**Kick-off: thinning scissors for hairdressers**

Salons ask us for thinning scissors to go with our straight ones. A stylist uses them to take bulk out of a lock while keeping its length. We plan 5,000 a year, as a middle-priced professional tool.

**What they must do**
- Thin a lock 50 mm wide in one stroke, taking out between a fifth and a third of the hair, with no visible step.
- Open to at least 60 degrees. Close without hair at no more than 3 N on the thumb ring, and end the stroke quietly.
- Let the stylist reset the blade tension in small, repeatable steps with a pocket key. Cutting must not shift the setting.
- Go a year between sharpenings at about 300 strokes a day.

**Hand and pouch**
- Each ring takes a finger 17 mm across.
- The little finger gets a support that unscrews. Stylists swap these, so the thread must be the trade's M2.5.
- Closed, with that support fitted, the scissors fit a pouch pocket of 200 x 65 x 12 mm. Mass is 70 g at most.

**Loads and surroundings**
- The hardest squeeze is 60 N at the thumb ring, with the rings shut or with a tangled lock anywhere between the blades. Nothing may stay bent.
- The little finger can push its support sideways with 30 N.
- The scissors meet wet hair, daily disinfectant and light oil.
- Blades, handles and finger support are black, to match our range.

**The maker**
The work goes to a small cutlery shop that forges, machines and grinds steel. It has no wire-cutting machine and no thin wheels for cutting gaps in hardened steel. Nobody there is trained to bend blades true by hand, so the blades must come right off the machines.

**Design reasoning**

**What one stroke has to do**

The share of hair removed must come from the shape of the blades, not from the stylist's skill. I use one comb blade and one plain blade. Hair that falls into the slots escapes, and hair that lies on the tooth tips is cut.

Two comb blades are the alternative. With teeth 0.77 mm wide at a 2.07 mm pitch, a hair is cut only where two teeth meet: on average 0.37 x 0.37 = 14%, which is under the fifth asked for. They also double the slotting.

Twenty-four teeth at this pitch, and three at the heel at twice the pitch, put 59 mm between the first and last tips, enough for a 50 mm lock. Twice the pitch all along could take the same share, but in bunches twice as wide, and so with coarser steps. At the heel I accept that, because a tangle there loads the teeth hardest and they must be thick.

**Holding the hair on the teeth**

Each tip has a 90 degree V, 0.56 mm wide, so the share is 0.56 / 2.07 = 27%. On the three thick teeth the V is 1.12 mm wide, and 1.12 / 4.14 is 27% too. The plain edge crosses the first tooth when the blades stand about 28 degrees open, and the last at about 2 degrees. At 28 degrees it pushes the hair toward the blade tip, but the V's flanks stand at 45 degrees, so the hair stays. The slots are bowed so that the heel teeth lean toward the pivot and meet the edge more nearly end on.

The closed edge stops 3.4 mm short of the slot roots at the heel and 2.7 mm at the tip. Hair in these pockets stays whole.

**Blades that press without hand bending**

Scissors cut only if the edges press on each other where they cross. Blades are usually bent slightly by hand for this, and the shop can't do that. So the plain half's inner face is ground as four flats that stand back by up to 0.12 mm between the tip and the rear contact. Both inner faces are also ground hollow. The shut halves touch at the tips and on a half-moon land, the ride, that starts about 13 mm behind the pivot.

The nut then draws the pivot 0.045 mm past first touch, which springs the blades. I estimate 11 N between the edges at the heel and 2 N at the tip, still to be tested.

A spring washer at the pivot would be easier to set. But a 10 N side push on the thumb ring, levering over the ride, pulls on the pivot with 10 x (68 - 13) / 13 = 42 N. That is about the whole pivot load I expect in cutting (20 to 44 N, estimated), so a spring would yield and let the blades part. The clamped stack is therefore solid.

**A tension setting that stays put**

A screw threaded into one half would be dragged round by the other half at each stroke. Here a 3.15 mm square on the screw sits in a 3.2 mm square hole in the comb half, so screw, comb half and nut move as one. The plain half turns on a 3.95 mm journal in a 4 mm bore.

Under the nut lies a click plate, keyed on the same square. Its two sprung arms drop into 36 detents. On an M3 x 0.35 thread one click is 0.35 / 36 = 0.01 mm. The nut clamps only the plate's hub, so the arms stay free to spring into a moat in the recess floor.

The pocket key isn't in the model yet. It is to come in the box: a stamped 1 mm strip of 301, 8 mm wide, with a gap 5 mm wide and 1.4 mm deep in its end. The prongs on either side of the gap drop into two opposite notches of the nut, and the gap clears the screw.

The journal ends 0.2 mm below the shear plane, about 0.4 mm clear of the comb half's hollow, so no shoulder takes the load from the blades. A nylon washer runs under the screw head.

Nut and head sit in recesses. The pivot is 9.9 mm thick in all; with both on the outer faces it would be 12.8 mm and miss the pouch.

**Handles, rest and the end of the stroke**

The ring openings are 21.3 x 19.7 mm for the finger and about 20.8 x 20 mm for the thumb. Both rings lie in one plane, so each shank grows from 3.5 mm on one side of the shear plane to an oval about 6 mm high that straddles it.

A rubber bumper in a steel stop body on the thumb ring meets the finger ring. It quiets the stroke and sets the pocket depth. A squeeze on the shut rings passes straight through it, not through the shanks.

The finger rest has an M2.5 stud. If the stud's 1.9 mm neck alone carries 30 N at the rest's end, it sees 30 x 16 / 0.67 = 720 MPa. That calls for hardened steel.

**Making 5,000 pairs**

Both halves are 420 stainless, drop forged. Plate would have to be over 6 mm thick for the shanks, and most of it would be cut away at the blades, which end about 1.5 mm thick. Forging asks for sides that roll in toward both faces and a parting plane through the middle of the rings.

Slots and V grooves are milled soft, because the shop can't slot hard steel, and the square is broached. The halves are then hardened to 55 HRC, ground, polished, blackened and sharpened to 45 degrees.

- The pivot screw is turned from 420, its square milled; it is hardened and its journal ground.
- The finger rest is turned from 420, hardened and blackened.
- Nut and stop body are turned from 303, which needs no hardening here.
- The click plate is stamped from 301 spring strip in a progressive die.
- The bumper is moulded in nitrile rubber, which stands the oil.
- The nylon washer, 4.3 x 8 x 0.5 mm, is bought.

**Putting it together**

1. Lay the washer in the plain half's recess and pass the screw through.
2. Screw the stop body into the thumb ring and snap in the bumper.
3. Lay the comb half on the screw's square, then drop in the click plate, bumps up.
4. Run the nut down until tips and ride touch, then five clicks more.
5. Screw in the finger rest with removable thread locker, oil the pivot and try the cut.

**Check against the brief**

- Lock of 50 mm: met, 59 mm of teeth. Share: 27% by geometry, to be tested on hair. No visible step: to be tested on hair, above all at the heel, where the bunches are wider.
- Opening: met, 142 degrees.
- Closing force: estimated at 0.7 to 1.1 N, to be tested. Quiet end: to be tested.
- Tension in steps: met, 0.01 mm a click; the key for them has still to be modelled. Setting holds in cutting: the square takes the drag off the nut; to be tested over time.
- A year between sharpenings: to be tested. 420 at 55 HRC is softer than dearer blade steels, a choice made for the price.
- Rings for a 17 mm finger: met, over 18 mm at the narrowest, which is on a slant across the thumb ring.
- M2.5 support: met.
- Pouch: met, about 177 x 56 x 10 mm. Mass: met, 58 g.
- 60 N on shut rings: met for the steel; the load goes straight through bumper and stop, and even the stop's 1.9 mm neck would see only 60 / 2.8 = 21 MPa. Whether the rubber stands 60 / 9.6 = 6 MPa is to be tested. Even if its 1.7 mm dome went quite flat, the edge would stop 1 mm short of the roots.
- 60 N with a tangle at the tips: met. The comb's spine beside the first slot sees 61 x 60 / 8 = 460 MPa, and its shank 60 x 40 / 7.6 = 320 MPa.
- 60 N with a tangle at the heel: met. A thin tooth 12.5 mm from the pivot would get 60 x 72 / 12.5 = 350 N. Alone, it would see about 3,500 MPa at its root and bend or snap, and a snapped tooth could fly at the client's face. Thicker teeth at the same pitch would narrow the slots. So the three teeth nearest the pivot are 1.54 mm thick, at a 4.14 mm pitch that keeps the slots open. Twice the thickness leaves about a quarter of the stress, 3,500 / 4 = 880 MPa. The first thin tooth, 23.7 mm from the pivot, gets 60 x 72 / 23.7 = 180 N, more nearly end on: 166 / 0.31 = 540 MPa in bending and 70 MPa in compression. Hardened 420 takes about 1,400 MPa before it stays bent.
- 30 N on the support: met for a single push, 720 MPa against about 1,400 MPa in hardened steel. Repeated pushes aren't shown: the neck's corners are drawn sharp, and need a radius and a fatigue sum.
- Wet hair, disinfectant and oil: stainless steel and nitrile are chosen for them. The nylon washer must change to a plastic that takes up little water, such as acetal: soaked PA6 swells by 2 to 3%, here about 0.01 mm, a whole click. How the hardened 420 and its black finish stand daily disinfectant is to be tested.
- Black: met, except on the cutting edges, which are sharpened after blackening. Cost: not costed.

The tension window is narrow, because the blades are stiff and the pivot is solid. By estimate, all teeth bear at the set tension and one click tighter. One click looser leaves the heel slack, and two tighter need 3.3 N to close, over the limit. This stays open: the set or the blades' stiffness must change to widen the window before release. How closely the set must then be ground is to be worked out too, as nobody can correct it by hand.

design.py (build123d, millimetres) builds the pieces and their assembly, and ends with product, the parts list, where each made piece names the folder of its shop programs. Its other words: bodies: what moves as one, the first standing still; joins: how the copies of a body hold; joints: a tree, each at 0 in the pose drawn; after: joints that move first; holds_by: the pair that keeps a setting, or hand, or load; flexible: thin and springy; stops: copies that meet at the end of a range; order: each copy with the way it comes from, and how far; show: about six seconds of the product at work; stands: false if it is held, hung or bolted down; comes_out: pulls right out; bends: pressed aside as the other moves; yearly: how many are made in a year; spec: the ratings, loads, sizes and flows of such a product.

FILE: design.py
"""Hair thinning shears, 6 inch, 27 teeth. The pivot is the origin, the blades shear in the plane z = 0."""
import math

from build123d import *


# Both halves. An outline is a chain of curves through (x, y, how far the side rolls in toward the face).
THICK, THINNING = 3.5, 0.015  # of a half at the pivot, and less by so much a mm toward the rings
ROLL_ANGLE = 81  # a side follows an ellipse so far to each face
RIDE_L, RIDE_ANGLE, RIDE_RUNOUT = 22.5, 25, 4  # the inner face ends across the shank, in this radius
NUT_RECESS_D, HEAD_RECESS_D = 7.5, 8.3
NUT_FLOOR, HEAD_FLOOR = 1.6, 2.5  # of the recesses, from the shear plane
EDGE_ANGLE = 45
WIDEST = 142  # opened so far, each shank meets the back of the other blade
BLADE_HEEL, BLADE_TIP, HEEL_RUNOUT = -12, -73, 3  # the convex face runs out into the pivot plate
# The set: (x, how far the plain half's inner face stands back), from the tip to the ride, the half-moon land behind the pivot.
# It is ground in as four flats, not bent by hand
SET = [(-72, 0), (-58, 0.085), (-42, 0.12), (-26, 0.12), (13, 0)]
# Tips and ride are drawn just touching. The nut draws the solid pivot so much further, and that springs the blades:
# their edges press where they cross, hardest at the heel
TENSION = 0.045

COMB_OUTLINE = [
    [(-72.3, -3.6, 0.6), (-50, -5.5, 0.6), (-30, -6.5, 0.6), (-12, -6.8, 0.5), (-5, -6.6, 0.4), (3, -6.1, 0.4)],
    [(11.3, -6.2, 0.4), (16, -3, 0.4), (20.7, 0.3, 0.5), (24, 2.4, 1.1), (28, 3.7, 1.9), (33, 4.4, 1.6), (38, 4.8, 2.1),
     (41.5, 4.7, 2.3), (44, 4.6, 2.2), (48, 5.6, 1.6), (54, 6.6, 1.4), (58, 5.2, 1.7), (63.3, 0.5, 1.6), (68, -2.8, 1.6),
     (73.5, -4.4, 1.8), (78.8, -2.4, 1.5), (84.6, 2.7, 1.4), (87, 9.5, 1.4), (84.2, 16.4, 1.3), (78.4, 20.5, 1.3),
     (71.5, 21.4, 1.3), (66.4, 19.8, 1.4), (61.8, 16.2, 1.5), (57, 11.4, 1.7), (51, 9.2, 1.3), (46.4, 9.2, 1.7),
     (43, 9.8, 2.2), (40.9, 10.1, 2.3), (38.8, 9.5, 2.2), (35, 8.2, 1.7), (31.5, 7.8, 1.6), (27, 8.1, 1.9),
     (22, 8.4, 0.9), (16, 7.7, 0.4), (10, 6.7, 0.4), (3, 6.3, 0.4), (-6, 7.3, 0.4), (-12, 7.1, 0.4), (-40, 6.2, 0.4)],
    [(-71.5, 4.4, 0.4), (-73.1, -0.5, 0.5)]]
FINGER_EYE = [[(62.8, 9, 1), (64.1, 14.2, 1), (67.9, 18, 1), (72.5, 18.9, 1), (78.4, 17.4, 1), (82.6, 13.5, 1),
               (84.1, 8.8, 1), (82.5, 3.7, 1), (78.4, 0.2, 1.1), (73.5, -0.8, 1.3), (68, 0.3, 1.1), (64.2, 3.7, 1)]]
COMB_FACE = (25, (-5.3, 3.8), (-2.5, 1.5))  # radius of the convex face; (y, height) of its crown at heel and tip
# A hollow: its radius, the y of its middle, its greatest width, and (x, depth) along it. It leaves lands of about 0.6
COMB_HOLLOW = (100, 0, 11.4, [(-70, 0.05), (-30, 0.13), (10, 0.25)])
TIP_LINE = [(-9.9, 6.6), (-40, 5.5), (-74, 3.5)]  # the arc of the tooth tips

PLAIN_OUTLINE = [
    [(-72.9, 0.7, 0.4), (-55, -0.2, 0.4), (-35, -0.6, 0.4), (-16, -0.4, 0.4), (-11, -0.3, 0.4), (-8.5, -0.5, 0.4),
     (-7.1, -2.2, 0.4), (-6.9, -4.5, 0.4)],
    [(-6.7, -7, 0.4), (-3, -6.9, 0.4), (3, -6.3, 0.4), (11, -6.8, 0.4), (18, -7.7, 0.6), (24, -8.8, 1.8), (32.4, -10.5, 2.4),
     (41.6, -13, 1.7), (47.4, -15.4, 1.7), (52.5, -20.1, 1.8), (57.3, -27.1, 1.7), (64.8, -33.2, 1.6), (71.5, -34.9, 1.5),
     (78.3, -32.2, 1.5), (82, -24.8, 1.5), (80.6, -16.2, 1.5), (76.3, -10.1, 1.6), (71.5, -8.3, 1.8), (64.4, -9.4, 1.5),
     (58, -12, 1.5), (53.2, -13.5, 1.7), (48.5, -12.1, 1.6), (42, -9.3, 1.7), (34.2, -6.3, 2.1), (26, -2.5, 2.2),
     (20.8, 0.1, 0.9), (16, 2.9, 0.4)],
    [(11.3, 6.1, 0.4), (3, 6.1, 0.4), (-5, 6.6, 0.4), (-12, 6.8, 0.5), (-35, 6.8, 0.6), (-55, 6.3, 0.6)],
    [(-70.5, 5.5, 0.5), (-71.1, 5.3, 0.5)],
    [(-71.5, 4.9, 0.5), (-72.2, 3.4, 0.5)]]
THUMB_EYE = [[(58.1, -20, 1), (59.7, -15.4, 1), (64.8, -12.4, 1), (71.1, -12.3, 1.5), (76.3, -15.7, 1.3), (78.8, -22, 1.2),
              (77.7, -28.3, 1.2), (72.3, -31.8, 1.2), (66.4, -30.6, 1.2), (60.5, -26.2, 1.1)]]
PLAIN_FACE = (8, (5.6, 3.8), (4.8, 1.4))
# This hollow runs out through the spine, so that the comb bears only on the land along the edge
PLAIN_HOLLOW = (18, 4.2, 7, [(-71, -0.02), (-67, 0.19), (-55, 0.34), (-35, 0.44), (-15, 0.41), (-8, 0.37), (0, -0.02)])
DISH_X, DISH_R, DISH_DEPTH = 1, 10.5, 0.2  # carries the hollow across the whole pivot plate, up to the ride
EDGE_LINE = [(-9, 0.4), (-35, 0.1), (-74, 1.5)]  # the arc of the cutting edge

# Comb. The slots are milled before hardening, not cut by wire after it
PITCH, SLOT_W = 2.07, 1.3
FIRST_SLOT, ROOT_Y, ROOT_R = -10.7, -2.4, 1100  # the centres of the narrow slots' roots lie on an arc
SLOT_R, SLOT_APEX, SLOT_L = 22, 1.8, 10.5  # a slot is bowed, and stands upright this far from its root
TIP_LEAN = 7.5  # the slots lean more and more toward the tip
CORNER, CORNER_R = (-8, 6.3), 1  # the corner of the pivot plate beside the first slot
GROOVE = 0.28  # depth of the 90 degree V in a tooth tip
# The three teeth nearest the pivot are twice as thick, at twice the pitch, to stand a tangle.
# Slots as (place, width), teeth as (place, depth of the V); a place is counted in pitches from FIRST_SLOT
SLOTS = [(0.16, 1.95), (2, 2.6), (4, 2.6), (5.84, 1.95)] + [(i, SLOT_W) for i in range(7, 30)]
TEETH = [(i, 2 * GROOVE) for i in (1, 3, 5)] + [(i + 0.5, GROOVE) for i in range(6, 30)]

# Pivot
BORE_D, JOURNAL_D = 4, 3.95  # the journal ends level with the dish, clear of the comb half's hollow
SQUARE_HOLE, SQUARE, SQUARE_END = 3.2, 3.15, 2.2
THREAD_D, THREAD_PITCH, THREAD_L = 3, 0.35, 2  # M3 x 0.35
RELIEF_D, RELIEF_W = 2.5, 0.95
SCREW_DOME = 0.3
HEAD_D, HEAD_H = 8, 1.5
WASHER_D, WASHER_BORE, WASHER_T = 8, 4.3, 0.5  # ISO 7092 M4, in nylon
# The nut clamps the hub of the click plate on a land in the recess; the plate's two arms spring down into the moat round it
PLATE_D, PLATE_T, HUB_D, PLATE_CORNER_R = 7.3, 0.2, 4.7, 0.5
SLIT_W, ARM_ROOT, ARM_END = 0.3, -90, 15  # an arm's ends, in degrees from its bump
BUMP_D, BUMP_H = 0.2, 0.2  # a bump is pressed down 0.1 in a detent and 0.2 between two
LAND_D, MOAT_DEPTH = 5, 0.3
NUT_D, NUT_DOME, NUT_TURN, MOUTH_CHAMFER = 7.1, 0.5, -11, 0.1
POCKET_D, POCKET_DEPTH = 4.1, 0.7  # under the nut, clears the square
NOTCH_W, NOTCH_R, NOTCH_DEPTH = 1.2, 2.5, 0.8  # for the tension key
DETENTS, DETENT_R, DETENT_D, DETENT_ANGLE = 36, 3.15, 0.5, 120  # 0.01 a click
CHAMFER = 0.2

# Finger rest and stop
STUD_D, STUD_PITCH = 2.5, 0.45  # M2.5, drawn up to the shoulder with a removable thread locker
STUD_RELIEF_D, STUD_RELIEF_W = 1.9, 1
SEAT_D = 6  # spot face on each boss
REST_STUD, STOP_STUD = 3.5, 3.5
BOSS_D, BOSS_L = 4.2, 2  # on each ring, under rest and stop
REST_SEAT, REST_ANGLE, REST_L = (87.7, 11), 5, 15.6
REST_FLARE = [(2, 0.2), (1.35, 5.9), (2.35, 14.8)]  # (radius, height) of foot, waist and end
STOP_SEAT, STOP_ANGLE = (73.4, -8.6), 80
STOP_D, STOP_H, STOP_CHAMFER = 5.2, 2.6, 0.4
KNURL_STARTS, KNURL_LEAD, KNURL_DEPTH = 15, 12, 0.2
SOCKET_D, SOCKET_DEPTH, UNDERCUT_D, UNDERCUT_W = 2.5, 2, 3.3, 1
BUMPER_D, BUMPER_H = 3.5, 1.7
PLUG_D, PLUG_L, BARB_D, BARB_LAND = 2.6, 1.8, 3.1, 0.3  # the barb snaps into the undercut

WASHER_Z = -HEAD_FLOOR - WASHER_T
HEAD_Z = WASHER_Z + TENSION
JOURNAL_END = -DISH_DEPTH
SCREW_END = SQUARE_END + RELIEF_W + THREAD_L
NUT_H = SCREW_END - NUT_FLOOR - PLATE_T
DETENT_DEPTH = DETENT_D / 2 / math.tan(math.radians(DETENT_ANGLE / 2))
LIP = SOCKET_DEPTH - UNDERCUT_W
LIFT = HEAD_H - HEAD_Z
PIVOT = Pos(0, 0, LIFT)
REST_PLANE = Plane(REST_SEAT, z_dir=Vector(1, 0).rotate(Axis.Z, REST_ANGLE), x_dir=(0, 0, 1))
STOP_PLANE = Plane(STOP_SEAT, z_dir=Vector(1, 0).rotate(Axis.Z, STOP_ANGLE), x_dir=(0, 0, 1))

def on_comb(place):
    """Where a slot or a tooth has its root, and how it leans."""
    x = PITCH * place
    return Location((FIRST_SLOT - x, ROOT_Y + x ** 2 / (2 * ROOT_R)), -TIP_LEAN * place / SLOTS[-1][0])


def slot_line(start=0):
    """The middle of a slot or a tooth. A wide slot starts higher, so that all slots are equally deep."""
    bow = lambda y: (math.sqrt(SLOT_R ** 2 - SLOT_APEX ** 2) - math.sqrt(SLOT_R ** 2 - (y - SLOT_APEX) ** 2), y)
    return Edge.make_three_point_arc(bow(start), bow(SLOT_APEX), bow(SLOT_L))


def tooth_tips():
    """The middle of each tip, with the depth of its V."""
    tips = Edge.make_three_point_arc(*TIP_LINE)
    return [(tips.closest_points(slot_line().moved(on_comb(place)))[0], depth) for place, depth in TEETH]


def rolled_in(outline, share):
    """The curves of an outline, each point moved to the left by a share of its roll."""
    rows = [row for curve in outline for row in curve]
    points = [Vector(x, y) for x, y, _ in rows]
    left = [(b - a).normalized().rotate(Axis.Z, 90) for a, b in zip(points, points[1:] + points[:1])]
    moved = [p + (m + n) / (1 + m.dot(n)) * row[2] * share for p, row, m, n in zip(points, rows, left[-1:] + left, left)]
    starts = [rows.index(curve[0]) for curve in outline] + [len(rows)]
    return [(moved + moved[:1])[a:b + 1] for a, b in zip(starts, starts[1:])]


def oval_body(outline, over=1):
    """An outline made thick, its sides rolling in toward both faces; with over, it stands out beyond them."""
    last = math.radians(ROLL_ANGLE)
    with BuildPart() as body:
        for turn in (last * k / 3 for k in range(-3, 4)):
            level = over * math.sin(turn) / math.sin(last)
            with BuildSketch(Plane((0, 0, THICK * level), x_dir=(1, 0, -THINNING * level), z_dir=(THINNING * level, 0, 1))):
                with BuildLine():
                    for curve in rolled_in(outline, (1 - math.cos(turn)) / (1 - math.cos(last))):
                        Spline(curve[:-1], periodic=True) if len(outline) == 1 else Spline(curve)
                make_face()
        loft()
    return body.part


def blade_plane(side, sizes):
    """Its x axis is that of a blade's convex face, from heel to tip; its y axis points away from the blade."""
    radius, *ends = sizes
    heel, tip = (Vector(x, y, side * z) for x, (y, z) in zip((BLADE_HEEL, BLADE_TIP), ends))
    plane = Plane(heel, x_dir=tip - heel, z_dir=(tip - heel).cross(Vector(0, 0, -side)))
    return plane.shift_origin(heel + plane.y_dir * radius)


def over_blade(side, sizes, stock=0):
    """The room over a blade's convex face."""
    plane = blade_plane(side, sizes)
    with BuildPart() as room:
        with BuildSketch(plane):
            with Locations((40 - HEEL_RUNOUT, sizes[0] + 5 + stock)):
                RectangleRounded(80, 10, HEEL_RUNOUT)
        revolve(axis=Axis(plane.origin, plane.x_dir))
    return room.part


def in_hollow(side, radius, y, width, depths):
    """The room that the wheel sweeps in an inner face."""
    plane = Plane((0, y, -side * radius), x_dir=(1, 0, 0), z_dir=(0, side, 0))
    with BuildPart() as room:
        with BuildSketch(plane):
            with BuildLine():
                path = Spline([(x, radius + depth) for x, depth in depths])
                Polyline(path @ 1, (depths[-1][0], 0), (depths[0][0], 0), path @ 0)
            make_face()
        revolve(axis=Axis(plane.origin, plane.x_dir))
        with Locations((0, y)):
            Box(160, width, 2, mode=Mode.INTERSECT)
    return room.part


def ride_plane(side):
    """Upright along a shank."""
    return Plane.XZ.rotated((0, 0, RIDE_ANGLE * side))


def under_ride(side, stock=0):
    """The room under the inner face of a half, which runs out into the shank."""
    with BuildPart() as room:
        with BuildSketch(ride_plane(side)):
            with Locations((RIDE_L + RIDE_RUNOUT - 60, -side * (5 + stock))):
                RectangleRounded(120, 10, RIDE_RUNOUT)
        extrude(amount=45, both=True)
    return room.part


def over_bevel(side, edge):
    """The room over the bevel of a cutting edge."""
    line, rise = Edge.make_three_point_arc(*edge), math.tan(math.radians(EDGE_ANGLE))
    with BuildPart() as room:
        with BuildSketch(Plane(line @ 0, x_dir=(line % 0).rotate(Axis.Z, 90 * side), z_dir=line % 0)):
            Polygon((-2, -2 * rise), (4, 4 * rise), (-2, 4 * rise), align=None)
        sweep(path=line)
    return room.part


def make_half(side, outline, eye, face, hollow, edge, recess, floor, seat):
    """What both halves share. side: 1 lies above the shear plane, -1 below it."""
    with BuildPart() as half:
        add(oval_body(outline))
        add(oval_body(eye, 1.01), mode=Mode.SUBTRACT)
        add(under_ride(side), mode=Mode.SUBTRACT)
        add(over_blade(side, face), mode=Mode.SUBTRACT)
        add(over_bevel(side, edge), mode=Mode.SUBTRACT)
        add(in_hollow(side, *hollow), mode=Mode.SUBTRACT)
        # Recess at the pivot
        with BuildSketch(Plane.XY.offset(side * floor)):
            Circle(recess / 2)
        extrude(amount=side * THICK, mode=Mode.SUBTRACT)
        # Boss on the ring
        with Locations(seat):
            Cylinder(SEAT_D / 2, BOSS_L, align=(Align.CENTER, Align.CENTER, Align.MIN), mode=Mode.SUBTRACT)
            Cylinder(BOSS_D / 2, BOSS_L, align=(Align.CENTER, Align.CENTER, Align.MAX))
            Hole(STUD_D / 2, 6)
    return half.part


def make_comb_half():
    with BuildPart() as comb:
        add(make_half(1, COMB_OUTLINE, FINGER_EYE, COMB_FACE, COMB_HOLLOW, TIP_LINE, NUT_RECESS_D, NUT_FLOOR, REST_PLANE))
        with BuildSketch(Plane.XY.offset(NUT_FLOOR)):
            Circle(NUT_RECESS_D / 2)
            Circle(LAND_D / 2, mode=Mode.SUBTRACT)
        extrude(amount=-MOAT_DEPTH, mode=Mode.SUBTRACT)
        with BuildSketch():
            with Locations(CORNER):
                Rectangle(1.5, 1.5, align=(Align.MAX, Align.MIN))
                Circle(CORNER_R, mode=Mode.SUBTRACT)
            for place, width in SLOTS:
                with Locations(on_comb(place)):
                    SlotArc(slot_line((width - SLOT_W) / 2), width)
            for tip, depth in tooth_tips():
                with Locations(tip):
                    Polygon((0, -depth), (2 * depth, depth), (-2 * depth, depth), align=None)
            Rectangle(SQUARE_HOLE, SQUARE_HOLE)
        extrude(amount=THICK + 1, both=True, mode=Mode.SUBTRACT)
    return comb.part


def make_plain_half():
    with BuildPart() as plain:
        add(make_half(-1, PLAIN_OUTLINE, THUMB_EYE, PLAIN_FACE, PLAIN_HOLLOW, EDGE_LINE, HEAD_RECESS_D, HEAD_FLOOR, STOP_PLANE))
        with BuildSketch(Plane.XZ):
            Polygon(*[(x, -depth) for x, depth in SET], (0, 1), align=None)
        extrude(amount=10, both=True, mode=Mode.SUBTRACT)
        with BuildPart(Pos(DISH_X, 0, -DISH_DEPTH), mode=Mode.SUBTRACT):
            Cylinder(DISH_R + RIDE_RUNOUT, 5, align=(Align.CENTER, Align.CENTER, Align.MIN))
            fillet(edges().sort_by(Axis.Z)[0], RIDE_RUNOUT)
        Hole(BORE_D / 2)
    return plain.part


def make_pivot_screw():
    top, r = HEAD_Z - HEAD_H, THREAD_D / 2
    with BuildPart() as screw:
        with BuildSketch(Plane.XZ):
            with BuildLine():
                Polyline((0, SCREW_END + SCREW_DOME), (0, top), (HEAD_D / 2 - CHAMFER, top), (HEAD_D / 2, top + CHAMFER),
                         (HEAD_D / 2, HEAD_Z), (JOURNAL_D / 2, HEAD_Z), (JOURNAL_D / 2, SQUARE_END - CHAMFER),
                         (JOURNAL_D / 2 - CHAMFER, SQUARE_END), (RELIEF_D / 2, SQUARE_END),
                         (RELIEF_D / 2, SQUARE_END + RELIEF_W), (r, SQUARE_END + RELIEF_W), (r, SCREW_END))
                TangentArc((0, SCREW_END + SCREW_DOME), (r, SCREW_END), tangent=(1, 0))
            make_face()
        revolve(axis=Axis.Z)
        with BuildSketch(Plane.XY.offset(JOURNAL_END)):
            Circle(JOURNAL_D)
            Rectangle(SQUARE, SQUARE, mode=Mode.SUBTRACT)
        extrude(amount=SQUARE_END - JOURNAL_END, mode=Mode.SUBTRACT)
    return screw.part


def make_bearing_washer():
    with BuildPart() as washer:
        with BuildSketch():
            Circle(WASHER_D / 2)
            Circle(WASHER_BORE / 2, mode=Mode.SUBTRACT)
        extrude(amount=WASHER_T)
    return washer.part


def slit():
    """It parts an arm of the click plate from the hub, and runs out through the rim."""
    with BuildSketch() as cut:
        SlotArc(Edge.make_circle((HUB_D + SLIT_W) / 2, start_angle=ARM_ROOT, end_angle=ARM_END), SLIT_W)
        with PolarLocations((HUB_D + SLIT_W) / 2, 1, ARM_END):
            Rectangle((PLATE_D - HUB_D) / 2 + SLIT_W, SLIT_W, align=(Align.MIN, Align.CENTER))
    return cut.sketch


def make_click_plate():
    with BuildPart() as plate:
        with BuildSketch():
            Circle(PLATE_D / 2)
            RectangleRounded(SQUARE_HOLE, SQUARE_HOLE, PLATE_CORNER_R, mode=Mode.SUBTRACT)
            with PolarLocations(0, 2):
                add(slit(), mode=Mode.SUBTRACT)
        extrude(amount=PLATE_T)
        for z, mode in ((PLATE_T, Mode.ADD), (0, Mode.SUBTRACT)):
            with Locations((0, 0, z)), PolarLocations(DETENT_R, 2):
                Cone(BUMP_D / 2 + BUMP_H, BUMP_D / 2, BUMP_H, align=(Align.CENTER, Align.CENTER, Align.MIN), mode=mode)
    return plate.part


def make_tension_nut():
    r, mouth = THREAD_D / 2, THREAD_D / 2 + MOUTH_CHAMFER
    with BuildPart() as nut:
        with BuildSketch(Plane.XZ):
            with BuildLine():
                Polyline((mouth, NUT_H), (r, NUT_H - MOUTH_CHAMFER), (r, POCKET_DEPTH), (POCKET_D / 2, POCKET_DEPTH), (POCKET_D / 2, 0),
                         (NUT_D / 2, 0), (NUT_D / 2, NUT_H - NUT_DOME))
                TangentArc((mouth, NUT_H), (NUT_D / 2, NUT_H - NUT_DOME), tangent=(1, 0))
            make_face()
        revolve(axis=Axis.Z)
        with BuildSketch(Plane.XY.offset(NUT_H)):
            with PolarLocations(NOTCH_R + 1, 4, NUT_TURN):
                SlotCenterToCenter(2, NOTCH_W)
        extrude(amount=-NOTCH_DEPTH, mode=Mode.SUBTRACT)
        with PolarLocations(DETENT_R, DETENTS):
            Cone(DETENT_D / 2, 0, DETENT_DEPTH, align=(Align.CENTER, Align.CENTER, Align.MIN), mode=Mode.SUBTRACT)
    return nut.part


def stud(length):
    """The outline of a threaded stud, from the axis at its tip to the shoulder at z = 0."""
    r, neck = STUD_D / 2, STUD_RELIEF_D / 2
    return [(0, -length), (r - CHAMFER, -length), (r, CHAMFER - length), (r, -STUD_RELIEF_W), (neck, -STUD_RELIEF_W), (neck, 0)]


def make_finger_rest():
    foot, _, end = REST_FLARE
    with BuildPart() as rest:
        with BuildSketch(Plane.XZ):
            with BuildLine():
                Polyline((0, REST_L), *stud(REST_STUD), (foot[0], 0), foot)
                ThreePointArc(*REST_FLARE)
                TangentArc((0, REST_L), end, tangent=(1, 0))
            make_face()
        revolve(axis=Axis.Z)
    return rest.part


def knurl_groove(lefthand):
    r = STOP_D / 2
    with BuildPart() as groove:
        with BuildSketch(Plane.XZ):
            Polygon((r - KNURL_DEPTH, 0), (r + 0.05, -KNURL_DEPTH - 0.05), (r + 0.05, KNURL_DEPTH + 0.05), align=None)
        sweep(path=Wire([Edge.make_helix(KNURL_LEAD, STOP_H, r, lefthand=lefthand)]), is_frenet=True)
    return groove.part

def make_stop_body():
    r, c = STOP_D / 2, STOP_CHAMFER
    with BuildPart() as stop:
        with BuildSketch(Plane.XZ):
            Polygon(*stud(STOP_STUD), (r - c, 0), (r, c), (r, STOP_H - c), (r - c, STOP_H), (0, STOP_H), align=None)
        revolve(axis=Axis.Z)
        with Locations((0, 0, STOP_H)):
            CounterSinkHole(SOCKET_D / 2, SOCKET_D / 2 + CHAMFER, SOCKET_DEPTH, 90)
        with Locations((0, 0, STOP_H - LIP)):
            Cylinder(UNDERCUT_D / 2, UNDERCUT_W, align=(Align.CENTER, Align.CENTER, Align.MAX), mode=Mode.SUBTRACT)
        for groove in knurl_groove(False), knurl_groove(True):
            with PolarLocations(0, KNURL_STARTS):
                add(groove, mode=Mode.SUBTRACT)
    return stop.part


def make_bumper():
    with BuildPart() as bumper:
        with BuildSketch(Plane.XZ):
            with BuildLine():
                Polyline((0, BUMPER_H), (0, -PLUG_L), (PLUG_D / 2 - CHAMFER, -PLUG_L), (BARB_D / 2, -LIP - BARB_LAND),
                         (BARB_D / 2, -LIP), (PLUG_D / 2, -LIP), (PLUG_D / 2, 0), (BUMPER_D / 2, 0))
                TangentArc((0, BUMPER_H), (BUMPER_D / 2, 0), tangent=(1, 0))
            make_face()
        revolve(axis=Axis.Z)
    return bumper.part


def thread(male, d, pitch, plane, start, end):
    return {"male": male, "d": d, "pitch": pitch, "from": plane.from_local_coords((0, 0, start)), "to": plane.from_local_coords((0, 0, end))}

if __name__ == "__main__":
    assembly = Compound(children=[
        PIVOT * make_comb_half(),  # Comb half-1
        PIVOT * make_plain_half(),  # Plain half-1
        PIVOT * make_pivot_screw(),  # Pivot screw-1
        PIVOT * Pos(0, 0, WASHER_Z) * make_bearing_washer(),  # Bearing washer-1
        PIVOT * Pos(0, 0, NUT_FLOOR) * make_click_plate(),  # Click plate-1
        PIVOT * Pos(0, 0, NUT_FLOOR + PLATE_T) * make_tension_nut(),  # Tension nut-1
        PIVOT * REST_PLANE.location * make_finger_rest(),  # Finger rest-1
        PIVOT * STOP_PLANE.location * make_stop_body(),  # Stop body-1
        PIVOT * STOP_PLANE.location * Pos(0, 0, STOP_H) * make_bumper(),  # Bumper-1
    ])

UP, CENTRE = [0, 0, 1], [0, 0, LIFT]
product = {
    "name": "Hair thinning shears, 6 inch, 27 teeth",
    "yearly": 5000,
    "pieces": {
        "Comb half": {"folder": "comb_half", "material": "stainless steel 420", "finish": "blackened steel",
                      "threads": [thread(False, STUD_D, STUD_PITCH, REST_PLANE, 0, -REST_STUD)]},
        "Plain half": {"folder": "plain_half", "material": "stainless steel 420", "finish": "blackened steel",
                       "threads": [thread(False, STUD_D, STUD_PITCH, STOP_PLANE, 0, -STOP_STUD)]},
        "Pivot screw": {"folder": "pivot_screw", "material": "stainless steel 420", "finish": "polished stainless steel",
                        "threads": [thread(True, THREAD_D, THREAD_PITCH, Plane.XY, SQUARE_END + RELIEF_W, SCREW_END)]},
        "Bearing washer": {"bought": "nylon washer 4.3 x 8 x 0.5", "material": "PA6", "finish": "white plastic"},
        "Click plate": {"folder": "click_plate", "material": "stainless spring steel 301", "finish": "stainless steel", "flexible": True},
        "Tension nut": {"folder": "tension_nut", "material": "stainless steel 303", "finish": "polished stainless steel",
                        "threads": [thread(False, THREAD_D, THREAD_PITCH, Plane.XY, POCKET_DEPTH, NUT_H)]},
        "Finger rest": {"folder": "finger_rest", "material": "stainless steel 420", "finish": "blackened steel",
                        "threads": [thread(True, STUD_D, STUD_PITCH, Plane.XY, -STUD_RELIEF_W, -REST_STUD)]},
        "Stop body": {"folder": "stop_body", "material": "stainless steel 303", "finish": "polished stainless steel",
                      "threads": [thread(True, STUD_D, STUD_PITCH, Plane.XY, -STUD_RELIEF_W, -STOP_STUD)]},
        "Bumper": {"folder": "bumper", "material": "rubber NBR", "finish": "black rubber"},
    },
    "bodies": {"fingers": ["Comb half-1", "Bearing washer-1", "Click plate-1", "Finger rest-1"],
               "thumb": ["Plain half-1", "Stop body-1", "Bumper-1"], "screw": ["Pivot screw-1"], "nut": ["Tension nut-1"]},
    "joins": [["Bumper-1", "Stop body-1", "snap"]],
    # The screw slides in the square hole only while the nut is backed off
    "joints": [{"name": "open", "type": "hinge", "on": "fingers", "moves": "thumb", "at": CENTRE, "axis": [0, 0, -1], "range": [0, WIDEST],
                "holds_by": ["Plain half-1", "Comb half-1"]},
               {"name": "draw", "type": "slide", "on": "fingers", "moves": "screw", "at": CENTRE, "axis": UP, "range": [-THREAD_PITCH, 0],
                "after": {"tension": 360}},
               {"name": "tension", "type": "screw", "on": "screw", "moves": "nut", "at": CENTRE, "axis": UP, "pitch": THREAD_PITCH,
                "range": [-40, 3240], "comes_out": True, "holds_by": ["Click plate-1", "Tension nut-1"]}],
    "stops": [{"joint": "open", "at": 0, "between": ["Bumper-1", "Comb half-1"]},
              {"joint": "open", "at": WIDEST, "between": ["Plain half-1", "Comb half-1"]}],
    "bends": [["Click plate-1", "Tension nut-1"]],
    "order": [{"put": ["Plain half-1"]},
              {"put": ["Bearing washer-1"], "from": [0, 0, -1], "travel": 10},
              {"put": ["Pivot screw-1"], "from": [0, 0, -1], "travel": 15},
              {"put": ["Stop body-1"], "from": STOP_PLANE.z_dir, "travel": 10},
              {"put": ["Bumper-1"], "from": STOP_PLANE.z_dir, "travel": 10},
              {"put": ["Comb half-1"], "from": UP, "travel": 15},
              {"put": ["Click plate-1"], "from": UP, "travel": 10},
              {"put": ["Tension nut-1"], "from": UP, "travel": 10},
              {"put": ["Finger rest-1"], "from": REST_PLANE.z_dir, "travel": 10}],
    "show": [{"move": {"open": 72}, "seconds": 1.2}, {"move": {"open": 0}, "seconds": 1},
             {"move": {"tension": -30}, "seconds": 0.6},
             {"move": {"open": 40}, "seconds": 0.7}, {"move": {"open": 0}, "seconds": 0.7},
             {"move": {"open": 40}, "seconds": 0.7}, {"move": {"open": 0}, "seconds": 0.7}],
    "stands": False,
    "spec": {"size": [177, 55, None], "grams": 58, "mates": [["Comb half-1", "M2.5"]],
             "loads": [{"joint": "open", "newtons": 60}, {"on": "Finger rest-1", "newtons": 30, "way": [0, -1, 0]}]},
}
